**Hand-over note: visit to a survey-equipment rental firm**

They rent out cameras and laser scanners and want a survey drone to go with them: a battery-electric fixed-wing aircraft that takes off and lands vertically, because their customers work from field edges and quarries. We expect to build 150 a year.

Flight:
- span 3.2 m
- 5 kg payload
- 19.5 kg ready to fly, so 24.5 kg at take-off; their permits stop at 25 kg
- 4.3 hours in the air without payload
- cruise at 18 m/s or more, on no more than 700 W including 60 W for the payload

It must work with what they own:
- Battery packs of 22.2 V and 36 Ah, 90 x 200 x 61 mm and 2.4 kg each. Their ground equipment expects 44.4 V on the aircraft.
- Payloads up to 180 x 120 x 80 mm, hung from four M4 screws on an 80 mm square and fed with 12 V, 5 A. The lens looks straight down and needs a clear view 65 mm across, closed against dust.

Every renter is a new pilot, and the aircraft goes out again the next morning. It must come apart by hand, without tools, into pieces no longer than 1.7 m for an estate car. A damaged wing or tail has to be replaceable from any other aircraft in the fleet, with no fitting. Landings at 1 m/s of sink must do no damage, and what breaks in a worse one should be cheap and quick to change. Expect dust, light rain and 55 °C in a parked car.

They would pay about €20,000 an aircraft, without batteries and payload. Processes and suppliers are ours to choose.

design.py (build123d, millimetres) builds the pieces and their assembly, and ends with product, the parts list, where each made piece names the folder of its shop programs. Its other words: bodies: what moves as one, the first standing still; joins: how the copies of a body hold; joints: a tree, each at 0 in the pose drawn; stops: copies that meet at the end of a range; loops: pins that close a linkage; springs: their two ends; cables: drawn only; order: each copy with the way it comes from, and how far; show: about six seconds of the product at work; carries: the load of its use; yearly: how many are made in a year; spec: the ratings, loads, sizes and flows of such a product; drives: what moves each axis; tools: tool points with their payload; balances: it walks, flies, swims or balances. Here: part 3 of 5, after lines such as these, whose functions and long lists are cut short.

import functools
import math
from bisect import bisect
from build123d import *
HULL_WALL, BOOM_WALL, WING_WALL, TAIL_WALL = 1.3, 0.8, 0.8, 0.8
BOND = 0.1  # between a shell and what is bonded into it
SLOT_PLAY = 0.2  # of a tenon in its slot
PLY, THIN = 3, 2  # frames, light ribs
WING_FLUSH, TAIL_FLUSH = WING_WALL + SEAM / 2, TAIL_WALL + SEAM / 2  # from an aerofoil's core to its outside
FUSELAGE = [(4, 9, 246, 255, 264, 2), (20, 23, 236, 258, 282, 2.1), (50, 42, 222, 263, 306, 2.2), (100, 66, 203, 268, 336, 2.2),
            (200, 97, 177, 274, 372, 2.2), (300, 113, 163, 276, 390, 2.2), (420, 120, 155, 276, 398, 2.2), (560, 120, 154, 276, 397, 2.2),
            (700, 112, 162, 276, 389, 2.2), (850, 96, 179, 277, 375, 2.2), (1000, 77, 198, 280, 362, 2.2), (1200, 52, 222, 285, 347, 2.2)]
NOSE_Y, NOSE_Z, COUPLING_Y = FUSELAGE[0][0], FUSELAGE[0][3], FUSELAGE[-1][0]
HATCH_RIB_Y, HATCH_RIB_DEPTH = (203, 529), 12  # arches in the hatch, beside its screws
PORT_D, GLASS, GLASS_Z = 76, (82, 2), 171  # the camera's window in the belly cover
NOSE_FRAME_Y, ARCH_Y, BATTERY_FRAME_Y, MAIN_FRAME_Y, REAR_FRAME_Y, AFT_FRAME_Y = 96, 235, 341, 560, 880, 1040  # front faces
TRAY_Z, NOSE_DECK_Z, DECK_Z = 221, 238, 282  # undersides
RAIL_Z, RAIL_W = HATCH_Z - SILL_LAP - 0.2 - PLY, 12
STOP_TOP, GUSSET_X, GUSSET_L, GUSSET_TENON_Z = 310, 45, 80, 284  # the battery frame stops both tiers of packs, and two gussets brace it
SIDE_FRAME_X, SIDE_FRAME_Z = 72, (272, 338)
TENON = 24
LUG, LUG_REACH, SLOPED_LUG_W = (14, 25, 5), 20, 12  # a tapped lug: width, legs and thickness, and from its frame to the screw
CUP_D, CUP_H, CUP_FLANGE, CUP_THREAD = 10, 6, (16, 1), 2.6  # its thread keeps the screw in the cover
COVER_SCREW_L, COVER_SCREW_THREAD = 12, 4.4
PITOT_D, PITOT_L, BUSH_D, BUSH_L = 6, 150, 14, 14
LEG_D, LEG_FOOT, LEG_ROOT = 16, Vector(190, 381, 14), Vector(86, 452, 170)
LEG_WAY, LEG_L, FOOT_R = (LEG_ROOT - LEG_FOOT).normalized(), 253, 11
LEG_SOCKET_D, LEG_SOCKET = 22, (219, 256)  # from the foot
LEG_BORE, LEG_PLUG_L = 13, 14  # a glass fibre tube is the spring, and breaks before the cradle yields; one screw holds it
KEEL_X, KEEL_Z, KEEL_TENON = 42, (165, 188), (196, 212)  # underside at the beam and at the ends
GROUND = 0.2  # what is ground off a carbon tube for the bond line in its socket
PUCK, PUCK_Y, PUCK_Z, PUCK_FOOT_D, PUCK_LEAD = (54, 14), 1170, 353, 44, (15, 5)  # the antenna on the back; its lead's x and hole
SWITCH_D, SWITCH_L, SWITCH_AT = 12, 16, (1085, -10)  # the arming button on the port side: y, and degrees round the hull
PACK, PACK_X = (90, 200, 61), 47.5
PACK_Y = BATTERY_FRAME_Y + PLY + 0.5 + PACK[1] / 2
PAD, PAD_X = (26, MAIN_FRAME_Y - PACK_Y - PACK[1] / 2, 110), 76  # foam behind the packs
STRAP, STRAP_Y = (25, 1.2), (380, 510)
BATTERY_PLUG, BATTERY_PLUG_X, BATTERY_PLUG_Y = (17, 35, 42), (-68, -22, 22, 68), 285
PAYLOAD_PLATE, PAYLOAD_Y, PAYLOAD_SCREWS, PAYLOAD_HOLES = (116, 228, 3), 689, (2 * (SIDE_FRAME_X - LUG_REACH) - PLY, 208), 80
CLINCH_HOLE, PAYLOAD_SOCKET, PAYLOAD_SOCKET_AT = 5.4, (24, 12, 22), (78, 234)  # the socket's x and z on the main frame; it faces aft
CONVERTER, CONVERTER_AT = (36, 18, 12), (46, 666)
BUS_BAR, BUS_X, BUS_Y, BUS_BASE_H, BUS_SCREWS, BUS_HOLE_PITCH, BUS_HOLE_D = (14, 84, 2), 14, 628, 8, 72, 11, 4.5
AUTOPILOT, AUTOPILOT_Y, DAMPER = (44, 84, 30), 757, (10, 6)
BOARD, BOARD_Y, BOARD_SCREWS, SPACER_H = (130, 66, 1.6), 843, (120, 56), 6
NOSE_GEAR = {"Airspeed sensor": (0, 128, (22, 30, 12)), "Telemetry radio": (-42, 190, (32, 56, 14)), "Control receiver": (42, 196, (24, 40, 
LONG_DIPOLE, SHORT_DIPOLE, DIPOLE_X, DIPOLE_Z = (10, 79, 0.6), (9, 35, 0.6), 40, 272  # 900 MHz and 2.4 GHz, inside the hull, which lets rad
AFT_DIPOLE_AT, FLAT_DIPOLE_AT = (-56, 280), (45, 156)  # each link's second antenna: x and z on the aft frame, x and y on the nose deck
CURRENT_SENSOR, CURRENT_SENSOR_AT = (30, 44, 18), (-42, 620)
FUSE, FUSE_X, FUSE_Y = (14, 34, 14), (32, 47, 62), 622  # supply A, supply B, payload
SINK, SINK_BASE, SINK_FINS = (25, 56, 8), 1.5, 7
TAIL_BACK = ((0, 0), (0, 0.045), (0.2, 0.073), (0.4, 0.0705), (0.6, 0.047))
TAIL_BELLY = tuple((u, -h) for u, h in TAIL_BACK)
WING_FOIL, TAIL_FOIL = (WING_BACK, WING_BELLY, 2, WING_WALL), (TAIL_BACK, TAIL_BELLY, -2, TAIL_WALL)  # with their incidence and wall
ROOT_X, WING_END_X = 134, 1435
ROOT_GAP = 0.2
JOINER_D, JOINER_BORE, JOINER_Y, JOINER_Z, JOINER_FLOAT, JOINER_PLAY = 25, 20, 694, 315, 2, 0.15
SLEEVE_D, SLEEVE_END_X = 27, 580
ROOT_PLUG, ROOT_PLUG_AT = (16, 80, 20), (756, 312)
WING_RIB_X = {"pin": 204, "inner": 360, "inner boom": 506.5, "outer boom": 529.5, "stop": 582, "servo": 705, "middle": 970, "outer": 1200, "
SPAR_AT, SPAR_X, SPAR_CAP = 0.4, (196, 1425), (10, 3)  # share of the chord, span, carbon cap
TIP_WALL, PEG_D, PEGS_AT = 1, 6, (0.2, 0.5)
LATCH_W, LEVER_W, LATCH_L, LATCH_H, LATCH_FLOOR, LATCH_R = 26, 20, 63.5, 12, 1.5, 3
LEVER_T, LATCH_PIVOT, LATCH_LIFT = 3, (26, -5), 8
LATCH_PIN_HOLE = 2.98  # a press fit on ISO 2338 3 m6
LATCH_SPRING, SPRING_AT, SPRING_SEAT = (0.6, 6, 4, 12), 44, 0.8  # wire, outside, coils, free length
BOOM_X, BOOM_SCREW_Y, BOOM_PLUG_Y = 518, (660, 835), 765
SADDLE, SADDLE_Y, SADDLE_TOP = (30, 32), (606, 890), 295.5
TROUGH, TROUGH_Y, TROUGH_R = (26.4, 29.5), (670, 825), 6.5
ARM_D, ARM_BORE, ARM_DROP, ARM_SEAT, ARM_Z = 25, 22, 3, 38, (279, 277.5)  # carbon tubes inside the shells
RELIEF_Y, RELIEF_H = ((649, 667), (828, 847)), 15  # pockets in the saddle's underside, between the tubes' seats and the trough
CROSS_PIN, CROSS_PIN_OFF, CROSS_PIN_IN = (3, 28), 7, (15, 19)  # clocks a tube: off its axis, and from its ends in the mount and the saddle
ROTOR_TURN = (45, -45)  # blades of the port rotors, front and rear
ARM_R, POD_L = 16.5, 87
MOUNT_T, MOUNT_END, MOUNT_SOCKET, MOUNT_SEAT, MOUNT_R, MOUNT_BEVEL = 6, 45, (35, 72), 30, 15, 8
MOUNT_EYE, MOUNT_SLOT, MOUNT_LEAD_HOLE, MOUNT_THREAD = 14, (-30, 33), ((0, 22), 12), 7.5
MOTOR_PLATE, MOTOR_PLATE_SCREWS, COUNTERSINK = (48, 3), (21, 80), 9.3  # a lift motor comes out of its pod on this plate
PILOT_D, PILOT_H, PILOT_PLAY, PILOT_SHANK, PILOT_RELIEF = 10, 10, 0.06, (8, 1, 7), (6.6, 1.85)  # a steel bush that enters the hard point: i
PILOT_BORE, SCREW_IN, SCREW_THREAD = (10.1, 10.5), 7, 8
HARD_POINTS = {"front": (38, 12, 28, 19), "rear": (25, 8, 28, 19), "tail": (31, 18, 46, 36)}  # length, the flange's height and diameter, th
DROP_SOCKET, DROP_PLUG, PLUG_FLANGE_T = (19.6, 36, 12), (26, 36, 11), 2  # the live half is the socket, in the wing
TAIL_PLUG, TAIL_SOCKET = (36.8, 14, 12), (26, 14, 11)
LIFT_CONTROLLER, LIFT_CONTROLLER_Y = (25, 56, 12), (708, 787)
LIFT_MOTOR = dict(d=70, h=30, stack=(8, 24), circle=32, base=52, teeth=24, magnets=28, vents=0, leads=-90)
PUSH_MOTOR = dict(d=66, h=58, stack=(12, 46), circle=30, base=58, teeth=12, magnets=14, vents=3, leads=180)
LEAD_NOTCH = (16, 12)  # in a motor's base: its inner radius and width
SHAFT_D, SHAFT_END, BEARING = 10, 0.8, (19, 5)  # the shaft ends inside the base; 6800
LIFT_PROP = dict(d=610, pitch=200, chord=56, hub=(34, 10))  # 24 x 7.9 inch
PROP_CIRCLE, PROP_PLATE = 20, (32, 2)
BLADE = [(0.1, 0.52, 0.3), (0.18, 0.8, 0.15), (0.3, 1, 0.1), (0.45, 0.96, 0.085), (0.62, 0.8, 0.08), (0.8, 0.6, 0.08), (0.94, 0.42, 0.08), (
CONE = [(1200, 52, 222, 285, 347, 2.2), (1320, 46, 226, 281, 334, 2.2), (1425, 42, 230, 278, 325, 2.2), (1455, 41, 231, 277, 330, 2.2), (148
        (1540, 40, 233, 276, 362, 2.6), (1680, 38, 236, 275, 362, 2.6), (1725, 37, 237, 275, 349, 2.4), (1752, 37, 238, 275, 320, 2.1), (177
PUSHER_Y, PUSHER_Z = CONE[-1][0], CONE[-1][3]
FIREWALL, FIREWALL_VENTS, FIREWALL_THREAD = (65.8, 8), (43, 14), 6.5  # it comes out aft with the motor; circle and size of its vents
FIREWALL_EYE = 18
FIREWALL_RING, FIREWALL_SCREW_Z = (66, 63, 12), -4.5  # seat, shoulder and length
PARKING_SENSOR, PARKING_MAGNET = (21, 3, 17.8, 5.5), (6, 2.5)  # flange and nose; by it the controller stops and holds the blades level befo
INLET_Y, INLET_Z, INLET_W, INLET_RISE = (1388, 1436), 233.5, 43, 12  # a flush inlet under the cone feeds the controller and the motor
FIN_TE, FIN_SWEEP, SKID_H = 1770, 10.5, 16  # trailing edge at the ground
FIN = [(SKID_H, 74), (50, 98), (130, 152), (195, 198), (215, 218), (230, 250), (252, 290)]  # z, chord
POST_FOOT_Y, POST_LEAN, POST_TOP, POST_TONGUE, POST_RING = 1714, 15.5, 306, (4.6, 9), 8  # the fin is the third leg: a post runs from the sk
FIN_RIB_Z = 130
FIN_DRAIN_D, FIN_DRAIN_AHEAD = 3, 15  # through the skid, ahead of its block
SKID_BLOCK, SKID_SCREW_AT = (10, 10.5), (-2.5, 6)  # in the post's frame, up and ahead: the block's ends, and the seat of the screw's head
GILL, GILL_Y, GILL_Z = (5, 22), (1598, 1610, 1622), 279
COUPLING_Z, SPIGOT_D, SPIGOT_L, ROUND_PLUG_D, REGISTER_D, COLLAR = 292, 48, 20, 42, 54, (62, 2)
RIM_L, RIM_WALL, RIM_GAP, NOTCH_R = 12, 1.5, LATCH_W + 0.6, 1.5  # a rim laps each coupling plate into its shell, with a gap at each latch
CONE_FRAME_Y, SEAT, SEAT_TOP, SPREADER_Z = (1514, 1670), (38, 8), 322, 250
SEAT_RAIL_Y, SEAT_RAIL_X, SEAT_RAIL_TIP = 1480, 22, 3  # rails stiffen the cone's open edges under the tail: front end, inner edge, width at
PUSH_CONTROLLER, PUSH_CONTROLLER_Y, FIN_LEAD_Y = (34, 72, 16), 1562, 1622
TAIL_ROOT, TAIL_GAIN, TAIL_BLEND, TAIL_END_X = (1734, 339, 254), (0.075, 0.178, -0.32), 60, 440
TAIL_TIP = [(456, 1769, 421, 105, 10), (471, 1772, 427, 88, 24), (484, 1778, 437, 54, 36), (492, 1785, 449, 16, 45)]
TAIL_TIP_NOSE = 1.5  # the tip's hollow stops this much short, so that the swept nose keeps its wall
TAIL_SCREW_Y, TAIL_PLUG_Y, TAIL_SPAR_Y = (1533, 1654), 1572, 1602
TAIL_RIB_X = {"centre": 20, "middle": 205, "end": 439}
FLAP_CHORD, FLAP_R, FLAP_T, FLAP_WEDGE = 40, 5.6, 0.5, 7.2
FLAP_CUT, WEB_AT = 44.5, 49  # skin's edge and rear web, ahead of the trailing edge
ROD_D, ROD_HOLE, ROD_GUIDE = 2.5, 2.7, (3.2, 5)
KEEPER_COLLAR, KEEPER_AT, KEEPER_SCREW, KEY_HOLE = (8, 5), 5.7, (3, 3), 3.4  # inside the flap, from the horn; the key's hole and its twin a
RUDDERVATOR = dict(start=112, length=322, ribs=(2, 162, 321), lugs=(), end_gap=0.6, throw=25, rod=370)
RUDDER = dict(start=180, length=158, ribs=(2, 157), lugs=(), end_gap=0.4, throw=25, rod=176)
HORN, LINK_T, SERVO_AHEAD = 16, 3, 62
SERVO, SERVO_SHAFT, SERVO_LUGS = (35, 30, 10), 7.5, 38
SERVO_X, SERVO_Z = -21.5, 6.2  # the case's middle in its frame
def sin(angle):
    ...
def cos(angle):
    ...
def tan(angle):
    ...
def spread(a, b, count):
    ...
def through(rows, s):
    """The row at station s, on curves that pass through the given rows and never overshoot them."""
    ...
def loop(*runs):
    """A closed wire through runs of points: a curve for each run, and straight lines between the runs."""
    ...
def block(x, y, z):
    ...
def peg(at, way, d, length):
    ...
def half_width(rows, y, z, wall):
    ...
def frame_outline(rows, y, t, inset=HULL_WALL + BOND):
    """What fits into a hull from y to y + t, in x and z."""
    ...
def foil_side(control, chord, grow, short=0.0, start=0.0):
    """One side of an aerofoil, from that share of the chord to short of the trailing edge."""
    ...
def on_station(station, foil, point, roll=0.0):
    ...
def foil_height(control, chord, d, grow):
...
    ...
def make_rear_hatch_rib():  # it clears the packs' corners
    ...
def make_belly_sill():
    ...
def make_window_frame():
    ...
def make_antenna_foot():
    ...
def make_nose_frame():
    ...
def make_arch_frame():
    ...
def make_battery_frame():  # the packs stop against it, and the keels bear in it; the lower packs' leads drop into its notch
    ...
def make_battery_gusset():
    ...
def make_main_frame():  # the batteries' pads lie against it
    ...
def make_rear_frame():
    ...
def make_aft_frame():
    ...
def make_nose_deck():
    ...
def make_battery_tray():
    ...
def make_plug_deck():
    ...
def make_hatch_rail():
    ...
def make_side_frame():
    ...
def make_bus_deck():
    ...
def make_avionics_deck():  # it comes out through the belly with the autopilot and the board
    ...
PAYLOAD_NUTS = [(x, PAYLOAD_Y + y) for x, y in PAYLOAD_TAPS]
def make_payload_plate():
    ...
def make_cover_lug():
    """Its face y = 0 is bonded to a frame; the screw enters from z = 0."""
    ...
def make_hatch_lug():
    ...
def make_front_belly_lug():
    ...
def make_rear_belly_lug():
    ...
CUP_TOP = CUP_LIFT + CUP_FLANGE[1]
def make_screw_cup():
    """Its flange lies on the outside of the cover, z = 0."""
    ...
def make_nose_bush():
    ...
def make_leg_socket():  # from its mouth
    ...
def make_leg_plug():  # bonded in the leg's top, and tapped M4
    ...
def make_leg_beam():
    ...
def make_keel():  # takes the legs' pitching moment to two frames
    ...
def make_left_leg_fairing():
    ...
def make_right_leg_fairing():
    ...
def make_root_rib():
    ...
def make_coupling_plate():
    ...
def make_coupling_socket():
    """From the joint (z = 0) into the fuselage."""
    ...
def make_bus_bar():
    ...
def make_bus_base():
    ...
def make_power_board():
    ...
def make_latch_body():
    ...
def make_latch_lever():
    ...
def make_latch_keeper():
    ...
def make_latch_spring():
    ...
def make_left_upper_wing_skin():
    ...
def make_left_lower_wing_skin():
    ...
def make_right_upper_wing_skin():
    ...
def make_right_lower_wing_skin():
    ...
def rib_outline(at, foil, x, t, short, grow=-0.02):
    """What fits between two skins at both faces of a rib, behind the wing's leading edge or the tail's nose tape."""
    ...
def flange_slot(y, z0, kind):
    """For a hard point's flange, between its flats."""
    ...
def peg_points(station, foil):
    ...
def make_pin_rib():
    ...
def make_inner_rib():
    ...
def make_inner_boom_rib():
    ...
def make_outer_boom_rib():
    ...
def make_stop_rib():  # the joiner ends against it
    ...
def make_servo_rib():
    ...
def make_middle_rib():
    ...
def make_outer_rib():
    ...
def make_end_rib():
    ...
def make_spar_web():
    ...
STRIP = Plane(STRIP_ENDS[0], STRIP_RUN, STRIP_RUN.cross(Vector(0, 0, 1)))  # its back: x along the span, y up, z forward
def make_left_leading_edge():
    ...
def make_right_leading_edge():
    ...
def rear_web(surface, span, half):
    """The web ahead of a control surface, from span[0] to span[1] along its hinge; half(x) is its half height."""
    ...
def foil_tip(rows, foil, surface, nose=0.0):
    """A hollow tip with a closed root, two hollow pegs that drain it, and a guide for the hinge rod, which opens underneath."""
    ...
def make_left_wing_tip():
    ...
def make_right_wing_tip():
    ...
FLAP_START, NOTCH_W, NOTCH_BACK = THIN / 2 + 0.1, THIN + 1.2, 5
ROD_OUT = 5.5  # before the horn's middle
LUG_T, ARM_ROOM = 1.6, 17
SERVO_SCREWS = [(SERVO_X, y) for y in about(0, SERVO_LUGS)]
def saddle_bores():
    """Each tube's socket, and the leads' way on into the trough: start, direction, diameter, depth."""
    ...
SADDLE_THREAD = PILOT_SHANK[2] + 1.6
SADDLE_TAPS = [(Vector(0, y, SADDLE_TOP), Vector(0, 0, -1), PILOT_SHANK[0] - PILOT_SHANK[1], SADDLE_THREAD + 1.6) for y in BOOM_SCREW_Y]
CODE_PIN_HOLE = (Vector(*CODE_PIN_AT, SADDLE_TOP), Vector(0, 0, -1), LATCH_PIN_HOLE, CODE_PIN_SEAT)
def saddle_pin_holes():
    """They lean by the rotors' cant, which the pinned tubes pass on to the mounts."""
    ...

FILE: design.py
@functools.cache
def make_left_saddle():
    with BuildPart() as saddle:
        add(block(about(0, SADDLE[0]), SADDLE_Y, (SADDLE_TOP - SADDLE[1], SADDLE_TOP)))
        add(prism(window(about(0, TROUGH[0]), TROUGH_Y, TROUGH_R), Plane.XY, (SADDLE_TOP - TROUGH[1], SADDLE_TOP)), mode=Mode.SUBTRACT)
        add(block(about(0, SADDLE[0]), about(BOOM_PLUG_Y, DROP_PLUG[1] + 0.2), (SADDLE_TOP - PLUG_FLANGE_T, SADDLE_TOP)), mode=Mode.SUBTRACT)  # seat of the plug's flange
        for span in RELIEF_Y:
            add(prism(window(about(0, TROUGH[0]), span, TROUGH_R), Plane.XY, (SADDLE_TOP - SADDLE[1], SADDLE_TOP - SADDLE[1] + RELIEF_H)), mode=Mode.SUBTRACT)
        for bore in (*saddle_bores(), *SADDLE_TAPS, CODE_PIN_HOLE):
            add(drilled(*bore), mode=Mode.SUBTRACT)
        for at, direction, _, _ in SADDLE_TAPS:
            add(peg(at, direction, PILOT_SHANK[0], SADDLE_THREAD), mode=Mode.SUBTRACT)
        for hole in saddle_pin_holes():
            add(peg(*hole), mode=Mode.SUBTRACT)
    return saddle.part


def make_right_saddle():
    return other_hand(make_left_saddle())


def make_boom_tube(length):
    return shell(make_tube(ARM_D - GROUND, ARM_BORE, length), [peg(*hole_across(pin, CROSS_PIN[0] + 0.1, 2 * ARM_D)) for pin in cross_pins(length)])


MOUNT_PIN_HOLE = hole_across(IN_MOUNT * cross_pins(0)[0], LATCH_PIN_HOLE, 2 * MOUNT_R + 1)


def mount_bores():
    start, direction = Vector(0, MOUNT_SOCKET[1], MOUNT_RISE + MOUNT_SOCKET[1] * tan(ARM_DROP)), Vector(0, -cos(ARM_DROP), -sin(ARM_DROP))
    length = MOUNT_SOCKET[1] - MOUNT_SOCKET[0]
    return [(start, direction, ARM_D, MOUNT_SEAT), (start, direction, MOUNT_EYE, length + 1)]


def make_motor_mount():
    with BuildPart() as mount:
        with BuildSketch():
            add(window(about(0, 2 * MOUNT_R), (-MOUNT_END, MOUNT_SOCKET[1])))
            add(window(about(0, MOUNT_EYE), MOUNT_SLOT, 5), mode=Mode.SUBTRACT)
        extrude(amount=MOUNT_T)
        with BuildSketch(Plane.XZ.offset(-MOUNT_SOCKET[1])) as socket:
            Rectangle(2 * MOUNT_R, 2 * MOUNT_R, align=(Align.CENTER, Align.MIN))
            chamfer(socket.vertices().group_by(Axis.Y)[-1], MOUNT_BEVEL)
        extrude(amount=MOUNT_SOCKET[1] - MOUNT_SOCKET[0])
        for bore in mount_bores():
            add(drilled(*bore), mode=Mode.SUBTRACT)
        add(peg(*MOUNT_PIN_HOLE), mode=Mode.SUBTRACT)
        with BuildSketch():
            with GridLocations(*MOTOR_PLATE_SCREWS, 2, 2):
                Circle(1.5)
        extrude(amount=MOUNT_THREAD, mode=Mode.SUBTRACT)
    return mount.part


def make_motor_plate():
    d, t = MOTOR_PLATE
    holes = [disc((0, 0), MOUNT_EYE), disc(*MOUNT_LEAD_HOLE), *(disc(p, 3.4) for p in grid(MOTOR_PLATE_SCREWS))]
    with BuildPart() as adapter:
        add(plate(window(about(0, 2 * MOUNT_R), about(0, 2 * MOUNT_END), 4), t, holes, [disc((0, 0), d)]))
        with Locations(*((*p, t / 2) for p in ring_of(LIFT_MOTOR["circle"]))):
            CounterSinkHole(2.25, COUNTERSINK / 2, t, 90)
    return adapter.part


def make_arm_ring():
    return plate(disc((0, 0), 2 * (ARM_R - BOOM_WALL - BOND)), PLY, [disc((0, 0), ARM_D)])


def make_propeller_plate():
    return plate(disc((0, 0), PROP_PLATE[0]), PROP_PLATE[1], [disc((0, 0), SHAFT_D + 0.3), *(disc(p, 3.4) for p in ring_of(PROP_CIRCLE))])


# ================================================================ Tail cone
def cone_windows(side):
    """Seen from the side: the tail's seat, air inlet, latch, gills and rudder, and to starboard the servo."""
    under = [(p.Y, p.Z) for p in (on_station(tail_at(0), TAIL_FOIL, q) for q in foil_side(TAIL_BELLY, tail_at(0)[3], TAIL_FLUSH + 0.6))]
    seat = Face(loop([(under[0][0], 400)], under, [(PUSHER_Y, under[-1][1])], [(PUSHER_Y, 400)]))
    gills = [window(about(y, GILL[0]), about(GILL_Z, GILL[1]), GILL[0] / 2 - 0.1) for y in GILL_Y]
    return [seat, window(INLET_Y, (205, INLET_Z), 5), latch_window(CONE_LATCH, (-10, LATCH_L + 0.3), Plane.YZ), *gills, flap_window(RUDDER, side, Plane.YZ), *[bay_window(RUDDER, Plane.YZ, 0.3)] * (side < 0)]


@functools.cache
def cone_half():
    return cone_body(0).fuse(fin_body(0)).cut(cone_body(HULL_WALL).fuse(fin_body(HULL_WALL))) & PORT_HALF


RING_HOLES = [(spot(PUSHER * screw, 0, 0, 3), way(PUSHER * screw, 0, 0, -1), 6.2, 6) for screw in RING_SCREWS[:2]]  # to port, round the firewall's screws


def cone_shell(side):
    return shell(cone_half(), [*(prism(f, Plane.YZ, (-5, 70)) for f in cone_windows(side)), *(peg(*hole) for hole in RING_HOLES)])


def make_left_cone_shell():
    return cone_shell(1)


def make_right_cone_shell():
    return other_hand(cone_shell(-1))


def make_inlet_duct():
    (y0, y1), z, wall, low = INLET_Y, INLET_Z + 2.5, 1.2, 200
    outside = outline([(y0 - 8, low), (y0 - 8, z + wall), (y0, z + wall), (y1 + 6, z + INLET_RISE + wall), (y1 + 6, low)])
    ramp = outline([(y0, low), (y0, z), (y1 + 7, z + INLET_RISE), (y1 + 7, low)])
    with BuildPart() as duct:
        add(cone_body(SEATED) & prism(outside, Plane.YZ, about(0, INLET_W + 4)))
        add(prism(ramp, Plane.YZ, about(0, INLET_W - 2)), mode=Mode.SUBTRACT)
    return duct.part


def cone_frame(y, top, holes=()):
    shape = frame_outline(CONE, y, PLY) & window((-60, 60), (200, top))
    return plate(shape, PLY, [window(about(0, SEAT[0] + SLOT_PLAY), (SEAT_TOP - SEAT[1] - 0.1, 400)), window((-24, 24), (259, 304), 12), *holes])


def make_front_cone_frame():  # the seat's rails lie on it
    return cone_frame(CONE_FRAME_Y[0], SEAT_TOP - PLY - BOND, mortises((0,), SPREADER_Z, THIN))


def make_rear_cone_frame():
    return cone_frame(CONE_FRAME_Y[1], SEAT_TOP)


def make_seat_rail():  # it tapers ahead of the front frame
    end = CONE_FRAME_Y[1] - BOND
    edge = [(min(half_width(CONE, y, z, SEATED) for z in (SEAT_TOP - PLY, SEAT_TOP)), y) for y in spread(SEAT_RAIL_Y, end, 20)]
    return plate(Face(loop(edge, [(SEAT_RAIL_X, end), (SEAT_RAIL_X, CONE_FRAME_Y[0])], [(edge[0][0] - SEAT_RAIL_TIP, SEAT_RAIL_Y)])), PLY)


def fin_room(y, z):
    """Half the width inside the fin, less a bond line."""
    return foil_height(TAIL_BACK, through(FIN, z)[0], y - FIN_TE + z * tan(FIN_SWEEP), TAIL_FLUSH - HULL_WALL - BOND)


def post_y(z):
    """The fin post's front face."""
    return POST_FOOT_Y - (z - SKID_H) * tan(POST_LEAN) - PLY / 2 / cos(POST_LEAN)


def make_fin_post():
    """A blade between the fin's skins, with a tongue in the skid and a frame in the cone."""
    up = lambda z: (z - SKID_H) / cos(POST_LEAN)
    fits = lambda room, s: min(room(*tuple(spot(POST, 0, s, t))[1:]) for t in about(0, PLY))
    floor = through(CONE, post_y(SPREADER_Z))[1] + HULL_WALL
    blade = [(fits(fin_room, s), s) for s in spread(0, up(floor + 4), 12)]
    head = [(fits(lambda y, z: half_width(CONE, y, z, HULL_WALL + BOND), s), s) for s in (up(floor + 1.5 + (POST_TOP - floor - 1.5) * t * t) for t in spread(0.1, 1, 12))]
    both = lambda side: Face(loop(side, [(-x, s) for x, s in side[::-1]]))
    mortise = window(about(0, TENON + SLOT_PLAY), about(up(SPREADER_Z + THIN / 2), (THIN + PLY * sin(POST_LEAN)) / cos(POST_LEAN) + SLOT_PLAY))
    eye = window(about(0, 2 * (head[-1][0] - POST_RING + 2)), (up(SPREADER_Z + POST_RING), head[-1][1] - POST_RING + 2), 16)
    return plate(both(blade), PLY, [mortise, eye], [both(head), window(about(0, POST_TONGUE[0]), (-POST_TONGUE[1], 1))])

def make_fin_rib():
    z = FIN_RIB_Z
    nose = FIN_TE - z * tan(FIN_SWEEP) - through(FIN, z)[0] + 8
    side = [(min(fin_room(y, h) for h in (z, z + THIN)) - 0.05, y) for y in spread(nose, post_y(z + THIN) - BOND, 12)]
    return plate(Face(loop(side, [(-x, y) for x, y in side[::-1]])), THIN)


def make_tail_seat():
    holes = [window(about(0, TAIL_SOCKET[0] + 0.4), about(TAIL_PLUG_Y, TAIL_SOCKET[1] + 0.4), 1), window((-13, 13), (1543, 1558), 5), window((-13, 13), (1586, 1644), 5), *(disc((0, y), PILOT_SHANK[0]) for y in TAIL_SCREW_Y)]
    return plate(window(about(0, SEAT[0]), (CONE_FRAME_Y[0], CONE_FRAME_Y[1] + PLY), 2), SEAT[1], holes)


def make_heat_spreader():
    y0, y1 = CONE_FRAME_Y[0] + PLY, post_y(SPREADER_Z + THIN)
    return plate(window((-20, 20), (y0, y1), 2), THIN, [disc((0, FIN_LEAD_Y), 16)], tenons((0,), y0, y1 + 1))


FIREWALL_TAPS = [(spot(screw, 0, 0, FIREWALL[0] / 2 - RING_R) + Vector(0, 0, FIREWALL[1] / 2), way(screw, 0, 0, -1), 2.5, FIREWALL_THREAD + 1) for screw in RING_SCREWS]


def make_firewall():
    (d, t), (circle, vent) = FIREWALL, FIREWALL_VENTS
    holes = [disc((0, 0), FIREWALL_EYE), *(disc(p, 4.5) for p in ring_of(PUSH_MOTOR["circle"])), *(disc(p, vent) for p in ring_of(circle, 0))]
    with BuildPart() as firewall:
        add(plate(disc((0, 0), d), t, holes))
        for at, direction, drill, depth in FIREWALL_TAPS:
            add([drilled(at, direction, drill, depth), peg(at - direction, direction, 3, FIREWALL_THREAD + 1)], mode=Mode.SUBTRACT)
    return firewall.part


def firewall_ring_blank():
    """From the cone's end; the pusher's thrust bears on its shoulder."""
    (seat, shoulder, length), t = FIREWALL_RING, FIREWALL[1]
    return turned([(seat / 2 + 0.4, 0), (RING_R - 0.3, 0), (RING_R, -0.3), (RING_R, 0.3 - length), (RING_R - 0.3, -length), (shoulder / 2, -length), (shoulder / 2, -t), (seat / 2, -t), (seat / 2, -0.4)])


RING_BORES = [(screw.position, way(screw, 0, 0, -1), 3.2, 4) for screw in RING_SCREWS]


def make_firewall_ring():
    with BuildPart() as ring:
        add(firewall_ring_blank())
        add([peg(at - direction, direction, d, depth + 1) for at, direction, d, depth in RING_BORES], mode=Mode.SUBTRACT)
    return ring.part


def make_rudder_web():
    z = lambda x: spot(RUDDER["hinge"], x, FLAP_CHORD - WEB_AT, 0).Z
    return rear_web(RUDDER, (-44, RUDDER["length"] + 4.1), lambda x: foil_height(TAIL_BACK, through(FIN, z(x))[0], (1 - WEB_AT) / cos(FIN_SWEEP), TAIL_FLUSH - HULL_WALL - BOND))


def make_skid_block():
    """Bonded in the fin's foot, against the post; the skid bears on it and is screwed to it."""
    room = block((-10, 10), (-5, SKID_BLOCK[0]), (PLY / 2 + BOND, SKID_BLOCK[1])).moved(POST)
    return shell(fin_body(SEATED) & room, [block((-10, 10), about(POST_FOOT_Y, 60), (0, SKID_H)), peg(SKID_SCREW.position, way(SKID_SCREW, 0, 0, -1), 2.3, 20)])


def make_tail_skid():
    chord, top = FIN[0][1], SKID_H
    with BuildPart() as skid:
        add(Solid.make_loft([fin_wire(z, TAIL_FLUSH, c).moved(Pos(0, -back, 0)) for z, c, back in ((0, chord - 30, 8), (3, chord - 16, 3), (8, chord - 7, 0.5), (top, chord, 0))]))
        add(block(about(0, POST_TONGUE[0] + 2 * SLOT_PLAY), (-POST_TONGUE[1] - BOND, 0), about(0, PLY + 2 * SLOT_PLAY)).moved(POST), mode=Mode.SUBTRACT)
        add(block((-10, 10), (-BOND, 5), about(0, PLY + 2 * SLOT_PLAY)).moved(POST), mode=Mode.SUBTRACT)  # the seat of the post's shoulders
        add(rod_guide(RUDDER, ROD_GUIDE[0]), mode=Mode.SUBTRACT)
        add(peg(spot(POST, 0, SKID_H / 2, FIN_DRAIN_AHEAD), way(POST, 0, -1, 0), FIN_DRAIN_D, 2 * SKID_H), mode=Mode.SUBTRACT)
        add(peg(SKID_SCREW.position, way(SKID_SCREW, 0, 0, -1), 3.2, 10), mode=Mode.SUBTRACT)
        add(peg(SKID_SCREW.position, way(SKID_SCREW, 0, 0, 1), 6, 20), mode=Mode.SUBTRACT)
    return skid.part


# ================================================================ Tail
def tail_windows(side):
    """Seen from above."""
    port = [flap_window(RUDDERVATOR, side, Plane.XY), *[bay_window(RUDDERVATOR, Plane.XY, 0.22)] * (side < 0)]
    plug = [window(about(0, TAIL_PLUG[0] + 0.8), about(TAIL_PLUG_Y, TAIL_PLUG[1] + 0.8), 2)] * (side < 0)
    return [*port, *map(flipped, port), *plug, *(hard_point_window(0, y, "tail", side) for y in TAIL_SCREW_Y)]


def tail_skin(side):
    return shell(skin_body(TAIL_STATIONS, TAIL_FOIL, side), [prism(f, Plane.XY, (300, 460)) for f in tail_windows(side)])


def make_upper_tail_skin():
    return tail_skin(1)


def make_lower_tail_skin():
    return tail_skin(-1)


def tail_spar_z(x, side):
    station = tail_at(x)
    return side * min(side * skin_point(station, TAIL_FOIL, side, y - station[1], 0).Z for y in about(TAIL_SPAR_Y, PLY + 1))


def tail_spar_middle(x):
    return (tail_spar_z(x, 1) + tail_spar_z(x, -1)) / 2


TAIL_LEAD_X = 38


def make_tail_spar():
    end, rib = TAIL_RIB_X["middle"] - THIN / 2 - 0.1, TAIL_RIB_X["centre"]
    back, belly = ([(x, tail_spar_z(x, side)) for x in spread(-end, end, 25)] for side in (1, -1))
    holes = [window(about(x, PLY + SLOT_PLAY), (300, tail_spar_middle(x) + 0.1)) for x in (-rib, rib)] + [disc((x, tail_spar_middle(x)), 9) for x in (-TAIL_LEAD_X, TAIL_LEAD_X)]
    return plate(Face(loop(back, belly[::-1])), PLY, holes)


def tail_rib(name, holes, t=THIN):
    return plate(rib_outline(tail_at, TAIL_FOIL, TAIL_RIB_X[name], t, 14 if name == "centre" else WEB_AT + 1.5, 0.04 if name == "end" else -0.02), t, holes)


def make_centre_tail_rib():
    slot = window(about(TAIL_SPAR_Y, PLY + SLOT_PLAY), (tail_spar_middle(TAIL_RIB_X["centre"]) - 0.1, 400))
    return tail_rib("centre", [slot, window(about(TAIL_PLUG_Y, 18), (338, 347), 4), *(flange_slot(y, SEAT_TOP, "tail") for y in TAIL_SCREW_Y)], PLY)


def make_middle_tail_rib():
    eye = middle_point(tail_at(TAIL_RIB_X["middle"]), TAIL_FOIL, -105)
    return tail_rib("middle", [window(about(eye.Y, 44), about(eye.Z, 9), 4)])


def make_end_tail_rib():
    return tail_rib("end", [disc((p.Y, p.Z), PEG_D + 0.3) for p in peg_points(tail_at(TAIL_END_X), TAIL_FOIL)])


def make_ruddervator_web():
    x = lambda s: spot(RUDDERVATOR["hinge"], s, FLAP_CHORD - WEB_AT, 0).X
    return rear_web(RUDDERVATOR, (-20, RUDDERVATOR["length"] + 6.5), lambda s: foil_height(TAIL_BACK, tail_at(x(s))[3], 1 - WEB_AT, -0.08))


@functools.cache
def make_left_tail_tip():
    return foil_tip([(*tail_at(TAIL_END_X), 0), *TAIL_TIP], TAIL_FOIL, RUDDERVATOR, TAIL_TIP_NOSE)


def make_right_tail_tip():
    return other_hand(make_left_tail_tip())


# ================================================================ Bought parts
def make_tube(d, bore, length):
    return turned([(bore / 2, 0), (d / 2, 0), (d / 2, length), (bore / 2, length)])


def make_case(size, r=2):
    """Standing on z = 0."""
    with BuildPart() as case:
        with BuildSketch():
            RectangleRounded(*size[:2], r)
        extrude(amount=size[2])
    return case.part


def make_screw(d, length, head, height, socket=0.0, domed=False):
    """ISO 4762, ISO 7380 (domed) or a pan head; the shank points to -z."""
    top = [(head / 2, 0.3 * height), (0.42 * head, 0.65 * height), (0.25 * head, height)] if domed else [(head / 2, 0.9 * height), (head / 2 - 0.1 * height, height)]
    with BuildPart() as screw:
        add(turned([(0, -length), (0.38 * d, -length), (d / 2, 0.12 * d - length), (d / 2, 0), (head / 2, 0), *top, (0, height)]))
        with BuildSketch(Plane.XY.offset(height)):
            if socket:
                RegularPolygon(socket / 2, 6, major_radius=False)
            else:
                Rectangle(0.45 * head, 0.1 * head)
                Rectangle(0.1 * head, 0.45 * head)
        extrude(amount=-0.55 * height, mode=Mode.SUBTRACT)
    return screw.part


def make_countersunk_screw(d, length):  # ISO 10642
    return turned([(0, -length), (0.4 * d, -length), (d / 2, 0.1 * d - length), (d / 2, -0.62 * d), (1.12 * d, 0), (0.35 * d, 0), (0.35 * d, -0.4 * d), (0, -0.4 * d)])


def make_lock_nut(d, flats, metal, height):  # ISO 10511
    with BuildPart() as nut:
        with BuildSketch():
            RegularPolygon(flats / 2, 6, major_radius=False)
        extrude(amount=metal)
        Cylinder(0.45 * flats, height, align=(Align.CENTER, Align.CENTER, Align.MIN))
        Cylinder(d / 2, 2 * height, mode=Mode.SUBTRACT)
    return nut.part


def make_dowel(d, length, chamfer=None):  # ISO 2338
    r, c = d / 2, chamfer or d / 10
    return turned([(0, 0), (r - c, 0), (r, c), (r, length - c), (r - c, length), (0, length)])


def make_thumb_screw(length):
    """Captive, M5, with a DIN 464 head on a serrated spring washer."""
    end = SCREW_THREAD - length
    return turned([(0, -length), (2, -length), (2.5, 0.5 - length), (2.5, end), (1.9, end + 0.6), (1.9, 0), (5.3, 0), (5.3, 0.8), (5, 0.8), (5, 7.5), (9.5, 7.5), (10, 8), (10, 11), (9.5, 11.5), (0, 11.5)])


def make_cover_screw():
    """Captive, M4, with a flat knurled head on a serrated spring washer."""
    tip, end = -COVER_SCREW_L, COVER_SCREW_THREAD - COVER_SCREW_L
    return turned([(0, tip), (1.6, tip), (2, tip + 0.4), (2, end), (1.5, end + 0.5), (1.5, 0), (4, 0), (4, 0.6), (5.6, 0.6), (6, 1), (6, 4), (5.6, 4.4), (0, 4.4)])


def make_clinch_nut():
    return turned([(2, -0.9), (CLINCH_HOLE / 2, -0.9), (CLINCH_HOLE / 2, 0), (3.95, 0), (3.95, 2), (2, 2)])


def make_heat_sink():
    """Its base is z = 0."""
    w, l, h = SINK
    with BuildPart() as sink:
        Box(w, l, SINK_BASE, align=(Align.CENTER, Align.CENTER, Align.MIN))
        with GridLocations((w - 1) / (SINK_FINS - 1), 0, SINK_FINS, 1):
            Box(1, l, h, align=(Align.CENTER, Align.CENTER, Align.MIN))
    return sink.part


def make_set_screw(d, length):  # ISO 4026
    return turned([(0, -length), (0.38 * d, -length), (d / 2, 0.12 * d - length), (d / 2, 0), (d / 4, 0), (d / 4, -0.4 * length), (0, -0.4 * length)])


def make_collar():
    """Its bore lies along x, and its screw comes from -z."""
    with BuildPart() as collar:
        Cylinder(KEEPER_COLLAR[0] / 2, KEEPER_COLLAR[1], rotation=(0, 90, 0))
        Cylinder(ROD_D / 2 + 0.05, KEEPER_COLLAR[1], rotation=(0, 90, 0), mode=Mode.SUBTRACT)
        add(peg((0, 0, -0.5), (0, 0, -1), KEEPER_SCREW[0], KEEPER_COLLAR[0]), mode=Mode.SUBTRACT)
    return collar.part


def make_parking_sensor():
    """Its flange lies against z = 0, and its nose stands on it."""
    flange, t, nose, length = PARKING_SENSOR
    return turned([(0, -t), (flange / 2, -t), (flange / 2, 0), (nose / 2, 0), (nose / 2, length), (0, length)])


def make_shoulder_screw():
    return turned([(0, -THIN), (1, -THIN), (1, 0), (1.5, 0), (1.5, LINK_T + 0.2), (2.5, LINK_T + 0.2), (2.5, LINK_T + 2), (0, LINK_T + 2)])


def make_stator(motor):
    """Base, bearing tube and wound stack; the mounting face is z = 0."""
    (z0, z1), r, (seat, width) = motor["stack"], motor["d"] / 2 - 4, BEARING
    with BuildPart() as stator:
        add(turned([(seat / 2, 0), (motor["base"] / 2, 0), (motor["base"] / 2, 6), (12, 6), (12, z1), (seat / 2, z1), (seat / 2, z1 - width), (8, z1 - width), (8, 2 + width), (seat / 2, 2 + width)]))
        with BuildSketch(Plane.XY.offset(z0)):
            Circle(r)
            with PolarLocations(r - 4, motor["teeth"]):
                Rectangle(12, 1.6, mode=Mode.SUBTRACT)
            with PolarLocations(15.5, 6):
                Circle(2.8, mode=Mode.SUBTRACT)
            Circle(12, mode=Mode.SUBTRACT)
        extrude(amount=z1 - z0)
        with BuildSketch():
            with Locations(*ring_of(motor["circle"])):
                Circle(2)
            for at in ring_of(45, -90)[:motor["vents"]]:
                add(disc(at, 9))
            add(window((LEAD_NOTCH[0], r + 4), about(0, LEAD_NOTCH[1]), 3).rotate(Axis.Z, motor["leads"]))
        extrude(amount=6, mode=Mode.SUBTRACT)
    return stator.part


def make_rotor(motor, stub):
    """Bell, magnets and shaft; stub is the diameter and length of what the propeller goes over."""
    (z0, z1), r, h, shaft = motor["stack"], motor["d"] / 2, motor["h"], SHAFT_D / 2 - 0.01
    lid = z1 + 2
    with BuildPart() as rotor:
        add(turned([(0, SHAFT_END), (6.4, SHAFT_END), (6.4, 1.9), (shaft, 1.9), (shaft, z1 + 0.1), (6.4, z1 + 0.1), (6.4, z1 + 1), (14, z1 + 1), (14, lid), (r - 1.7, lid), (r - 1.7, z0 - 1.5), (r, z0 - 1.5),
                    (r, lid + 0.5), (r - 2, lid + 2), (14, lid + 2), (14, h), (stub[0] / 2, h), (stub[0] / 2, h + stub[1]), (0, h + stub[1])]))
        with BuildSketch(Plane.XY.offset(z0)):
            with PolarLocations(r - 2.5, motor["magnets"]):
                Rectangle(2, 4.4 * r / motor["magnets"])
        extrude(amount=z1 - z0)
        with BuildSketch(Plane.XY.offset(lid)):
            with PolarLocations(r / 2 + 5, 6):
                Circle(6.5)
        extrude(amount=2, mode=Mode.SUBTRACT)
        if stub[0] > 8:
            with BuildSketch(Plane.XY.offset(h)):
                with Locations(*ring_of(PROP_CIRCLE)):
                    Circle(1.5)
            extrude(amount=-5, mode=Mode.SUBTRACT)
    return rotor.part


def make_propeller(prop, hand, bore):
    """Thrust along +z when it turns about +z (hand 1) or the other way (-1); the hub stands on z = 0."""
    (hub, h), radius = prop["hub"], prop["d"] / 2
    def section(r, chord, thick, angle):
        sides = [[(d + 0.62 * chord, z * thick / 0.118) for d, z in foil_side(side, chord, 0.25)[::2]] for side in WING_FOIL[:2]]
        back, belly = ([Vector(r, -hand * (d * cos(angle) + z * sin(angle)), h / 2 - 0.25 * thick * chord + z * cos(angle) - d * sin(angle)) for d, z in side] for side in sides)
        return loop(back, belly[::-1])
    pitch = lambda r: min(math.degrees(math.atan2(prop["pitch"], 2 * math.pi * r)), 0.08 * prop["pitch"] * min(r / 45, 1) * 1.2)
    rows = [(hub / 2 - 6, 0.55 * hub, 0.3), *((s * radius, c * prop["chord"], t) for s, c, t in BLADE)]
    blade = Solid.make_loft([section(r, c, t, pitch(r)) for r, c, t in rows])
    with BuildPart() as propeller:
        Cylinder(hub / 2, h, align=(Align.CENTER, Align.CENTER, Align.MIN))
        add([blade, blade.rotate(Axis.Z, 180)])
        with BuildSketch():
            Circle(bore / 2 + 0.05)
            if bore > 8:
                with Locations(*ring_of(PROP_CIRCLE)):
                    Circle(1.6)
        extrude(amount=h, mode=Mode.SUBTRACT)
    return propeller.part


def make_servo_case():
    with BuildPart() as case:
        with Locations((SERVO_X, 0, 0)):
            Box(*SERVO)
            Box(20, SERVO_LUGS + 8, LUG_T)
        with Locations(*SERVO_SCREWS):
            Cylinder(1.2, LUG_T, mode=Mode.SUBTRACT)
        add(peg((0, SERVO_SHAFT, 0), (-1, 0, 0), 5.06, 12.1), mode=Mode.SUBTRACT)
    return case.part


def make_servo_arm():
    with BuildPart() as arm:
        with BuildSketch(Plane.YZ):
            with Locations((0, -HORN / 2)):
                SlotCenterToCenter(HORN, 5.6, rotation=90)
            with Locations((0, -HORN)):
                Circle(1, mode=Mode.SUBTRACT)
        extrude(amount=THIN / 2, both=True)
        add(peg((1, 0, 0), (-1, 0, 0), 7.6, 4.9))
        add(peg((0, 0, 0), (-1, 0, 0), 5, 12))
    return arm.part


def make_pushrod(reach):
    with BuildPart() as rod:
        Cylinder(1.5, reach - 5, rotation=(90, 0, 0))
        with BuildSketch(Plane.YZ):
            with GridLocations(reach, 0, 2, 1):
                Circle(3.4)
            with GridLocations(reach - 14, 0, 2, 1):
                Rectangle(14, 4.4)
            with GridLocations(reach, 0, 2, 1):
                Circle(1.54, mode=Mode.SUBTRACT)
        extrude(amount=LINK_T / 2, both=True)
    return rod.part


def make_connector(size, pins, male, flange=None):
    """The mating face is z = 0, the body above it. Pins are pointed and their holes countersunk; the contacts float in the body."""
    with BuildPart() as connector:
        add(make_case(size, 2.2) if len(size) == 3 else make_tube(size[0], 0.0, size[1]))
        if flange:
            add(make_case(flange, 2.2))
        for at, d in pins:
            r, lead = d / 2, min(d / 4, 0.8)
            pin = [(0, -6), (r - lead, -6), (r, 2 * lead - 6), (r, 0), (0, 0)] if male else [(0, 0), (r + 0.55, 0), (r + 0.05, 0.8), (r + 0.05, 6.5), (0, 6.5)]
            add(Pos(*at) * turned(pin), mode=Mode.ADD if male else Mode.SUBTRACT)
    return connector.part


ROOT_CONTACTS = [((0, -30), 6), ((0, -18), 6), *(((x, y), 1.2) for x in (-2, 2) for y in (10, 16, 22))]
DROP_CONTACTS = [((0, -11), 6), ((0, -1), 6), *(((x, 11), 1.2) for x in (-6, -2, 2, 6))]
TAIL_CONTACTS = [((x, 0), 1.2) for x in (-6, -2, 2, 6)]
PAYLOAD_CONTACTS = [((-8, 0), 2), ((-3, 0), 2), *(((x, y), 1.2) for x in (2, 5, 8) for y in (-2, 2))]
ROUND_CONTACTS = [((-8, 7), 5), ((8, 7), 5), *(((x, -8), 1.2) for x in (-10, -6, -2, 2, 6, 10))]


def make_battery():
    with BuildPart() as pack:
        with BuildSketch(Plane.XZ):
            RectangleRounded(PACK[0], PACK[2], 4)
        extrude(amount=PACK[1] / 2, both=True)
    return pack.part


def make_strap():
    """Round two packs and the tray."""
    (w, t), h = STRAP, 2 * PACK[2] + PLY
    with BuildPart() as strap:
        with BuildSketch(Plane.XZ):
            add(window(about(0, PACK[0] + 2 * t), (-t, h + t), 2.2))
            add(window(about(0, PACK[0]), (0, h), 0.5), mode=Mode.SUBTRACT)
        extrude(amount=w / 2, both=True)
    return strap.part


def make_foot():
    centre = (FOOT_R - LEG_FOOT.Z) / LEG_WAY.Z
    with BuildPart() as foot:
        with Locations((0, 0, centre)):
            Sphere(FOOT_R)
            Cone(FOOT_R, LEG_D / 2 + 1.2, 24, align=(Align.CENTER, Align.CENTER, Align.MIN))
        Cylinder((LEG_D - GROUND) / 2, 30, align=(Align.CENTER, Align.CENTER, Align.MIN), mode=Mode.SUBTRACT)
    return foot.part


def make_pitot():
    return turned([(0.8, 0), (PITOT_D / 2, 0), (PITOT_D / 2, PITOT_L + 22), (1.2, PITOT_L + 30), (0.8, PITOT_L + 30)])


def make_push_button():
    """Its bezel lies on z = 0."""
    r = SWITCH_D / 2
    return turned([(0, -SWITCH_L), (r, -SWITCH_L), (r, 0), (r + 1.5, 0), (r + 0.5, 1.2), (r - 1.5, 1.2), (r - 1.5, 2), (0, 2)])


# ================================================================ Assembly
HERE = Location()
UP, DOWN, AFT, FORE, PORT, STARBOARD = (Vector(v) for v in ((0, 0, 1), (0, 0, -1), (0, 1, 0), (0, -1, 0), (1, 0, 0), (-1, 0, 0)))
UPSIDE_DOWN, TO_PORT, TO_AFT = Rot(180, 0, 0), Rot(0, 90, 0), Rot(-90, 0, 0)
DECK_TOP, BOARD_Z = DECK_Z + PLY, DECK_Z + PLY + SPACER_H
COVER_PLACES = HATCH_SCREWS + BELLY_SCREWS
PACKS = [Pos(x, PACK_Y, TRAY_Z + PLY + PACK[2] * tier) for tier in (0.5, 1.5) for x in (-PACK_X, PACK_X)]
PAYLOAD_LUGS = [place((x, y, DECK_TOP), (0, x, 0), UP) * Pos(0, -LUG_REACH, 0) for x, y in grid(PAYLOAD_SCREWS, PAYLOAD_Y)]
JOINER_L = 2 * (SLEEVE_END_X - JOINER_FLOAT)
WING_SLEEVE_L = SLEEVE_END_X + 0.3 - ROOT_X - ROOT_GAP
SPAR_L = (spar_point(SPAR_X[1], 1) - spar_point(SPAR_X[0], 1)).length
ROOT_SOCKET = Pos(ROOT_X, *ROOT_PLUG_AT) * Rot(0, -90, 0)
ROOT_PLUG_PLACE = Pos(ROOT_X + ROOT_GAP, *ROOT_PLUG_AT) * TO_PORT
DROP_FACES, TAIL_FACE = paired([Pos(BOOM_X, BOOM_PLUG_Y, SADDLE_TOP)], "x"), Pos(0, TAIL_PLUG_Y, SEAT_TOP)
ROUND_FACE = Pos(0, COUPLING_Y + ROOT_GAP - SPIGOT_L, COUPLING_Z)
ROUND_PLUG_L = 22
SCREW_TOPS = {kind: paired([Pos(BOOM_X, y, SADDLE_TOP + HARD_POINTS[kind][0])], "x") for kind, y in zip(("front", "rear"), BOOM_SCREW_Y)}
SCREW_TOPS["tail"] = [Pos(0, y, SEAT_TOP + HARD_POINTS["tail"][0]) for y in TAIL_SCREW_Y]
MOTORS = paired([m * UPSIDE_DOWN for m in BASES], "x")
BELLS = paired([m * Rot(0, 0, turn) * UPSIDE_DOWN for m, turn in zip(BASES, ROTOR_TURN)], "x")
PROPS = paired(HUBS, "x")
PILOTS = [*paired([Pos(BOOM_X, y, SADDLE_TOP) for y in BOOM_SCREW_Y], "x"), *(Pos(0, y, SEAT_TOP) for y in TAIL_SCREW_Y)]
SINKS = [*paired([Pos(BOOM_X, y, SADDLE_TOP - SADDLE[1]) * UPSIDE_DOWN for y in LIFT_CONTROLLER_Y], "x"), Pos(0, PUSH_CONTROLLER_Y + 8, SPREADER_Z + THIN + PUSH_CONTROLLER[2])]
TO_FORE = Rot(90, 0, 0)
PAYLOAD_FACE = Pos(PAYLOAD_SOCKET_AT[0], MAIN_FRAME_Y + PLY + PAYLOAD_SOCKET[2], PAYLOAD_SOCKET_AT[1]) * TO_FORE
LONG_DIPOLES = [Pos(-DIPOLE_X, NOSE_FRAME_Y, DIPOLE_Z) * TO_FORE, Pos(AFT_DIPOLE_AT[0], AFT_FRAME_Y, AFT_DIPOLE_AT[1]) * TO_FORE]
SHORT_DIPOLES = [Pos(DIPOLE_X, NOSE_FRAME_Y, DIPOLE_Z) * TO_FORE, Pos(*FLAT_DIPOLE_AT, NOSE_DECK_Z + PLY) * Rot(0, 0, 90)]
TAPES = {"Back tape": (FUSELAGE, (MAIN_FRAME_Y + PLY + BOND, COUPLING_Y - RIM_L - BOND), 90), "Front belly tape": (FUSELAGE, (40, MAIN_FRAME_Y - BOND), 270),
         "Rear belly tape": (FUSELAGE, (REAR_FRAME_Y + PLY + BOND, COUPLING_Y - RIM_L - BOND), 270),
         "Cone back tape": (CONE, (COUPLING_Y + RIM_L + 1, 1420), 90), "Cone belly tape": (CONE, (COUPLING_Y + RIM_L + 1, INLET_Y[0] - 9), 270)}


def bearing_places(motor):
    return [Pos(0, 0, 2), Pos(0, 0, motor["stack"][1] - BEARING[1])]


def pivots(surface):
    """The shoulder screws of the servo's arm and of the horn."""
    return [surface[end] * Pos(THIN / 2, 0, -HORN) * TO_PORT for end in ("shaft", "hinge")]


def flap_middle(surface):
    return surface["hinge"] * Pos((FLAP_START + surface["length"]) / 2, 0, 0)


def rod_middle(surface):
    return surface["hinge"] * Pos((surface["rod"] - ROD_OUT) / 2, 0, 0)


def copies(piece, places):
    return [where * piece for where in places]


if __name__ == "__main__":
    cap_screw = lambda d, length: make_screw(d, length, {3: 5.5, 4: 7}[d], d, {3: 2.5, 4: 3}[d])
    lift_propellers = {hand: make_propeller(LIFT_PROP, hand, SHAFT_D) for hand in (1, -1)}
    bearing = make_tube(BEARING[0], SHAFT_D, BEARING[1])
    assembly = Compound(children=[
        HERE * make_left_fuselage_shell(),  # Left fuselage shell-1
        HERE * make_right_fuselage_shell(),  # Right fuselage shell-1
        HERE * make_hatch(),  # Hatch-1
        HERE * make_left_front_hatch_lip(),  # Left front hatch lip-1
        HERE * make_left_rear_hatch_lip(),  # Left rear hatch lip-1
        HERE * make_right_front_hatch_lip(),  # Right front hatch lip-1
        HERE * make_right_rear_hatch_lip(),  # Right rear hatch lip-1
        across(HATCH_RIB_Y[0]) * make_front_hatch_rib(),  # Front hatch rib-1
        across(HATCH_RIB_Y[1]) * make_rear_hatch_rib(),  # Rear hatch rib-1
        HERE * make_belly_cover(),  # Belly cover-1
        HERE * make_window_frame(),  # Window frame-1
        Pos(0, PAYLOAD_Y, GLASS_Z) * make_dowel(*GLASS, 0.2),  # Camera window-1
        HERE * make_front_hatch_sill(),  # Front hatch sill-1
        HERE * make_rear_hatch_sill(),  # Rear hatch sill-1
        HERE * make_hatch_seal(),  # Hatch seal-1
        HERE * make_belly_sill(),  # Belly sill-1
        HERE * hull_tape(*TAPES["Back tape"]),  # Back tape-1
        HERE * hull_tape(*TAPES["Front belly tape"]),  # Front belly tape-1
        HERE * hull_tape(*TAPES["Rear belly tape"]),  # Rear belly tape-1
        across(NOSE_FRAME_Y) * make_nose_frame(),  # Nose frame-1
        across(ARCH_Y) * make_arch_frame(),  # Arch frame-1
        across(BATTERY_FRAME_Y) * make_battery_frame(),  # Battery frame-1
        *copies(make_battery_gusset(), paired([lengthwise(GUSSET_X)], "z")),  # Battery gusset
        across(MAIN_FRAME_Y) * make_main_frame(),  # Main frame-1
        across(REAR_FRAME_Y) * make_rear_frame(),  # Rear frame-1
        across(AFT_FRAME_Y) * make_aft_frame(),  # Aft frame-1
        level(NOSE_DECK_Z) * make_nose_deck(),  # Nose deck-1
        level(TRAY_Z) * make_battery_tray(),  # Battery tray-1
        level(TRAY_Z) * make_plug_deck(),  # Plug deck-1
        level(DECK_Z) * make_bus_deck(),  # Bus deck-1
        level(DECK_Z) * make_avionics_deck(),  # Avionics deck-1
        *copies(make_side_frame(), paired([lengthwise(SIDE_FRAME_X)], "z")),  # Side frame
        *copies(make_hatch_rail(), paired([level(RAIL_Z)], "z")),  # Hatch rail
        *copies(make_cover_lug(), [p * Pos(0, LUG_REACH, -CUP_H) * UPSIDE_DOWN for p in HATCH_SCREWS[1:]] + PAYLOAD_LUGS),  # Cover lug
        lengthwise(0) * make_hatch_lug(),  # Hatch lug-1
        lengthwise(0) * make_front_belly_lug(),  # Front belly lug-1
        lengthwise(0) * make_rear_belly_lug(),  # Rear belly lug-1
        *copies(make_screw_cup(), COVER_PLACES),  # Screw cup
        *copies(make_cover_screw(), [p * Pos(0, 0, CUP_TOP) for p in COVER_PLACES]),  # Cover screw
        Pos(0, PAYLOAD_Y, DECK_Z - PAYLOAD_PLATE[2] / 2) * make_payload_plate(),  # Payload plate-1
        *copies(make_clinch_nut(), [Pos(*p, DECK_Z) for p in PAYLOAD_NUTS]),  # Payload nut
        PAYLOAD_FACE * make_connector(PAYLOAD_SOCKET, PAYLOAD_CONTACTS, False),  # Payload socket-1
        Pos(*CONVERTER_AT, DECK_TOP) * make_case(CONVERTER),  # Payload converter-1

        *copies(cap_screw(4, 12), [Pos(*p, DECK_Z - PAYLOAD_PLATE[2]) * UPSIDE_DOWN for p in grid(PAYLOAD_SCREWS, PAYLOAD_Y)]),  # Payload screw, locking patch
        Pos(0, NOSE_Y - BOND, NOSE_Z) * Rot(90, 0, 0) * make_nose_bush(),  # Nose bush-1
        Pos(0, 30, NOSE_Z) * Rot(90, 0, 0) * make_pitot(),  # Pitot tube-1
        CRADLE * make_leg_beam(),  # Leg beam-1
        *copies(make_leg_socket(), paired([LEG * Pos(0, 0, LEG_SOCKET[0])], "x")),  # Leg socket
        *copies(make_keel(), paired([lengthwise(KEEL_X)], "z")),  # Keel
        *copies(make_tube(LEG_D - GROUND, LEG_BORE, LEG_L), paired([LEG], "x")),  # Leg
        *copies(make_leg_plug(), paired([LEG * Pos(0, 0, LEG_L - LEG_PLUG_L)], "x")),  # Leg plug
        *copies(cap_screw(4, 12), paired([LEG * Pos(0, 0, LEG_SOCKET[1])], "x")),  # Leg screw, locking patch
        HERE * make_left_leg_fairing(),  # Left leg fairing-1
        HERE * make_right_leg_fairing(),  # Right leg fairing-1
        *copies(make_foot(), paired([LEG], "x")),  # Foot
        *copies(make_root_rib(), paired([lengthwise(ROOT_X - PLY / 2)], "z") + paired([lengthwise(ROOT_X + ROOT_GAP + PLY / 2)], "z")),  # Root rib
        Pos(-ROOT_X, JOINER_Y, JOINER_Z) * TO_PORT * make_tube(SLEEVE_D, JOINER_D, 2 * ROOT_X),  # Centre sleeve-1
        Pos(-JOINER_L / 2, JOINER_Y, JOINER_Z) * TO_PORT * make_tube(JOINER_D - JOINER_PLAY, JOINER_BORE, JOINER_L),  # Wing joiner-1
        *copies(make_connector(ROOT_PLUG, ROOT_CONTACTS, False), paired([ROOT_SOCKET], "x")),  # Wing socket
        HERE * make_coupling_plate(),  # Coupling plate-1
        Pos(0, COUPLING_Y, COUPLING_Z) * Rot(90, 0, 0) * make_coupling_socket(),  # Coupling socket-1
        ROUND_FACE * Pos(0, -0.4, 0) * TO_AFT * Rot(0, 180, 0) * make_connector((ROUND_PLUG_D - 0.1, ROUND_PLUG_L), ROUND_CONTACTS, False),  # Cone socket-1
        *copies(make_battery(), PACKS),  # Battery pack
        *copies(make_case(PAD), [Pos(x, MAIN_FRAME_Y - PAD[1] / 2, TRAY_Z + PLY) for x in (-PAD_X, PAD_X)]),  # Battery pad
        *copies(make_strap(), [Pos(x, y, TRAY_Z) for y in STRAP_Y for x in (-PACK_X, PACK_X)]),  # Battery strap
        *copies(make_case(BATTERY_PLUG), [Pos(x, BATTERY_PLUG_Y, TRAY_Z - 9) for x in BATTERY_PLUG_X]),  # Battery plug
        Pos(0, BUS_Y, DECK_TOP) * make_bus_base(),  # Bus base-1
        *copies(make_bus_bar(), [Pos(x, BUS_Y, DECK_TOP + BUS_BASE_H + BUS_BAR[2] / 2) for x in (-BUS_X, BUS_X)]),  # Bus bar
        *copies(make_screw(2.9, 9.5, 5.5, 2.4), [Pos(*p, DECK_TOP + BUS_BASE_H + BUS_BAR[2]) for p in grid((2 * BUS_X, BUS_SCREWS), BUS_Y)]),  # Bus screw
        Pos(*CURRENT_SENSOR_AT, DECK_TOP) * make_case(CURRENT_SENSOR),  # Current sensor-1
        *copies(make_case(FUSE), [Pos(x, FUSE_Y, DECK_TOP) for x in FUSE_X]),  # Fuse
        *copies(make_dowel(*DAMPER), [Pos(*p, DECK_TOP) for p in grid((AUTOPILOT[0] - 12, AUTOPILOT[1] - 12), AUTOPILOT_Y)]),  # Autopilot damper
        Pos(0, AUTOPILOT_Y, DECK_TOP + DAMPER[1]) * make_case(AUTOPILOT, 4),  # Autopilot-1
        Pos(0, BOARD_Y, BOARD_Z) * make_power_board(),  # Power board-1
        *copies(make_tube(6, 3.2, SPACER_H), [Pos(*p, DECK_TOP) for p in grid(BOARD_SCREWS, BOARD_Y)]),  # Board spacer
        *copies(cap_screw(3, 16), [Pos(*p, BOARD_Z + BOARD[2]) for p in grid(BOARD_SCREWS, BOARD_Y)]),  # Board screw
        *copies(make_lock_nut(3, 5.5, 2.4, 4), [Pos(*p, DECK_Z) * UPSIDE_DOWN for p in grid(BOARD_SCREWS, BOARD_Y)]),  # Board nut
        Pos(*NOSE_GEAR["Airspeed sensor"][:2], NOSE_DECK_Z + PLY) * make_case(NOSE_GEAR["Airspeed sensor"][2]),  # Airspeed sensor-1
        Pos(*NOSE_GEAR["Telemetry radio"][:2], NOSE_DECK_Z + PLY) * make_case(NOSE_GEAR["Telemetry radio"][2]),  # Telemetry radio-1
        Pos(*NOSE_GEAR["Control receiver"][:2], NOSE_DECK_Z + PLY) * make_case(NOSE_GEAR["Control receiver"][2]),  # Control receiver-1
        Pos(*NOSE_GEAR["Compass"][:2], NOSE_DECK_Z + PLY) * make_case(NOSE_GEAR["Compass"][2]),  # Compass-1
        *copies(make_case(LONG_DIPOLE), LONG_DIPOLES),  # Telemetry antenna
        *copies(make_case(SHORT_DIPOLE), SHORT_DIPOLES),  # Control antenna
        SWITCH * make_push_button(),  # Arming switch-1
        HERE * make_antenna_foot(),  # Antenna foot-1
        Pos(0, PUCK_Y, PUCK_Z) * make_dowel(*PUCK),  # GNSS antenna puck-1

        *copies(make_latch_body(), LATCHES),  # Latch body
        *copies(make_latch_lever(), LATCHES),  # Latch lever
        *copies(make_latch_keeper(), LATCHES),  # Latch keeper
        *copies(make_dowel(3, LATCH_W), [p * Pos(-LATCH_W / 2, *LATCH_PIVOT) * TO_PORT for p in LATCHES]),  # Latch pin
        *copies(make_latch_spring(), [p * Pos(0, SPRING_AT, LATCH_FLOOR - LATCH_H - SPRING_SEAT) for p in LATCHES]),  # Latch spring

        HERE * make_left_upper_wing_skin(),  # Left upper wing skin-1
        HERE * make_left_lower_wing_skin(),  # Left lower wing skin-1
        HERE * make_right_upper_wing_skin(),  # Right upper wing skin-1
        HERE * make_right_lower_wing_skin(),  # Right lower wing skin-1
        HERE * make_left_wing_tip(),  # Left wing tip-1
        HERE * make_right_wing_tip(),  # Right wing tip-1
        STRIP.location * make_left_leading_edge(),  # Left leading edge-1
        starboard(STRIP.location, "x") * make_right_leading_edge(),  # Right leading edge-1
        *copies(make_pin_rib(), paired([lengthwise(WING_RIB_X["pin"])], "z")),  # Pin rib
        *copies(make_inner_rib(), paired([lengthwise(WING_RIB_X["inner"])], "z")),  # Inner rib
        *copies(make_inner_boom_rib(), paired([lengthwise(WING_RIB_X["inner boom"])], "z")),  # Inner boom rib
        *copies(make_outer_boom_rib(), paired([lengthwise(WING_RIB_X["outer boom"])], "z")),  # Outer boom rib
        *copies(make_stop_rib(), paired([lengthwise(WING_RIB_X["stop"])], "z")),  # Stop rib
        *copies(make_servo_rib(), paired([lengthwise(WING_RIB_X["servo"])], "z")),  # Servo rib
        *copies(make_middle_rib(), paired([lengthwise(WING_RIB_X["middle"])], "z")),  # Middle rib
        *copies(make_outer_rib(), paired([lengthwise(WING_RIB_X["outer"])], "z")),  # Outer rib
        *copies(make_end_rib(), paired([lengthwise(WING_RIB_X["end"])], "z")),  # End rib
        *copies(make_spar_web(), paired([spanwise(SPAR_AT)], "z")),  # Spar web
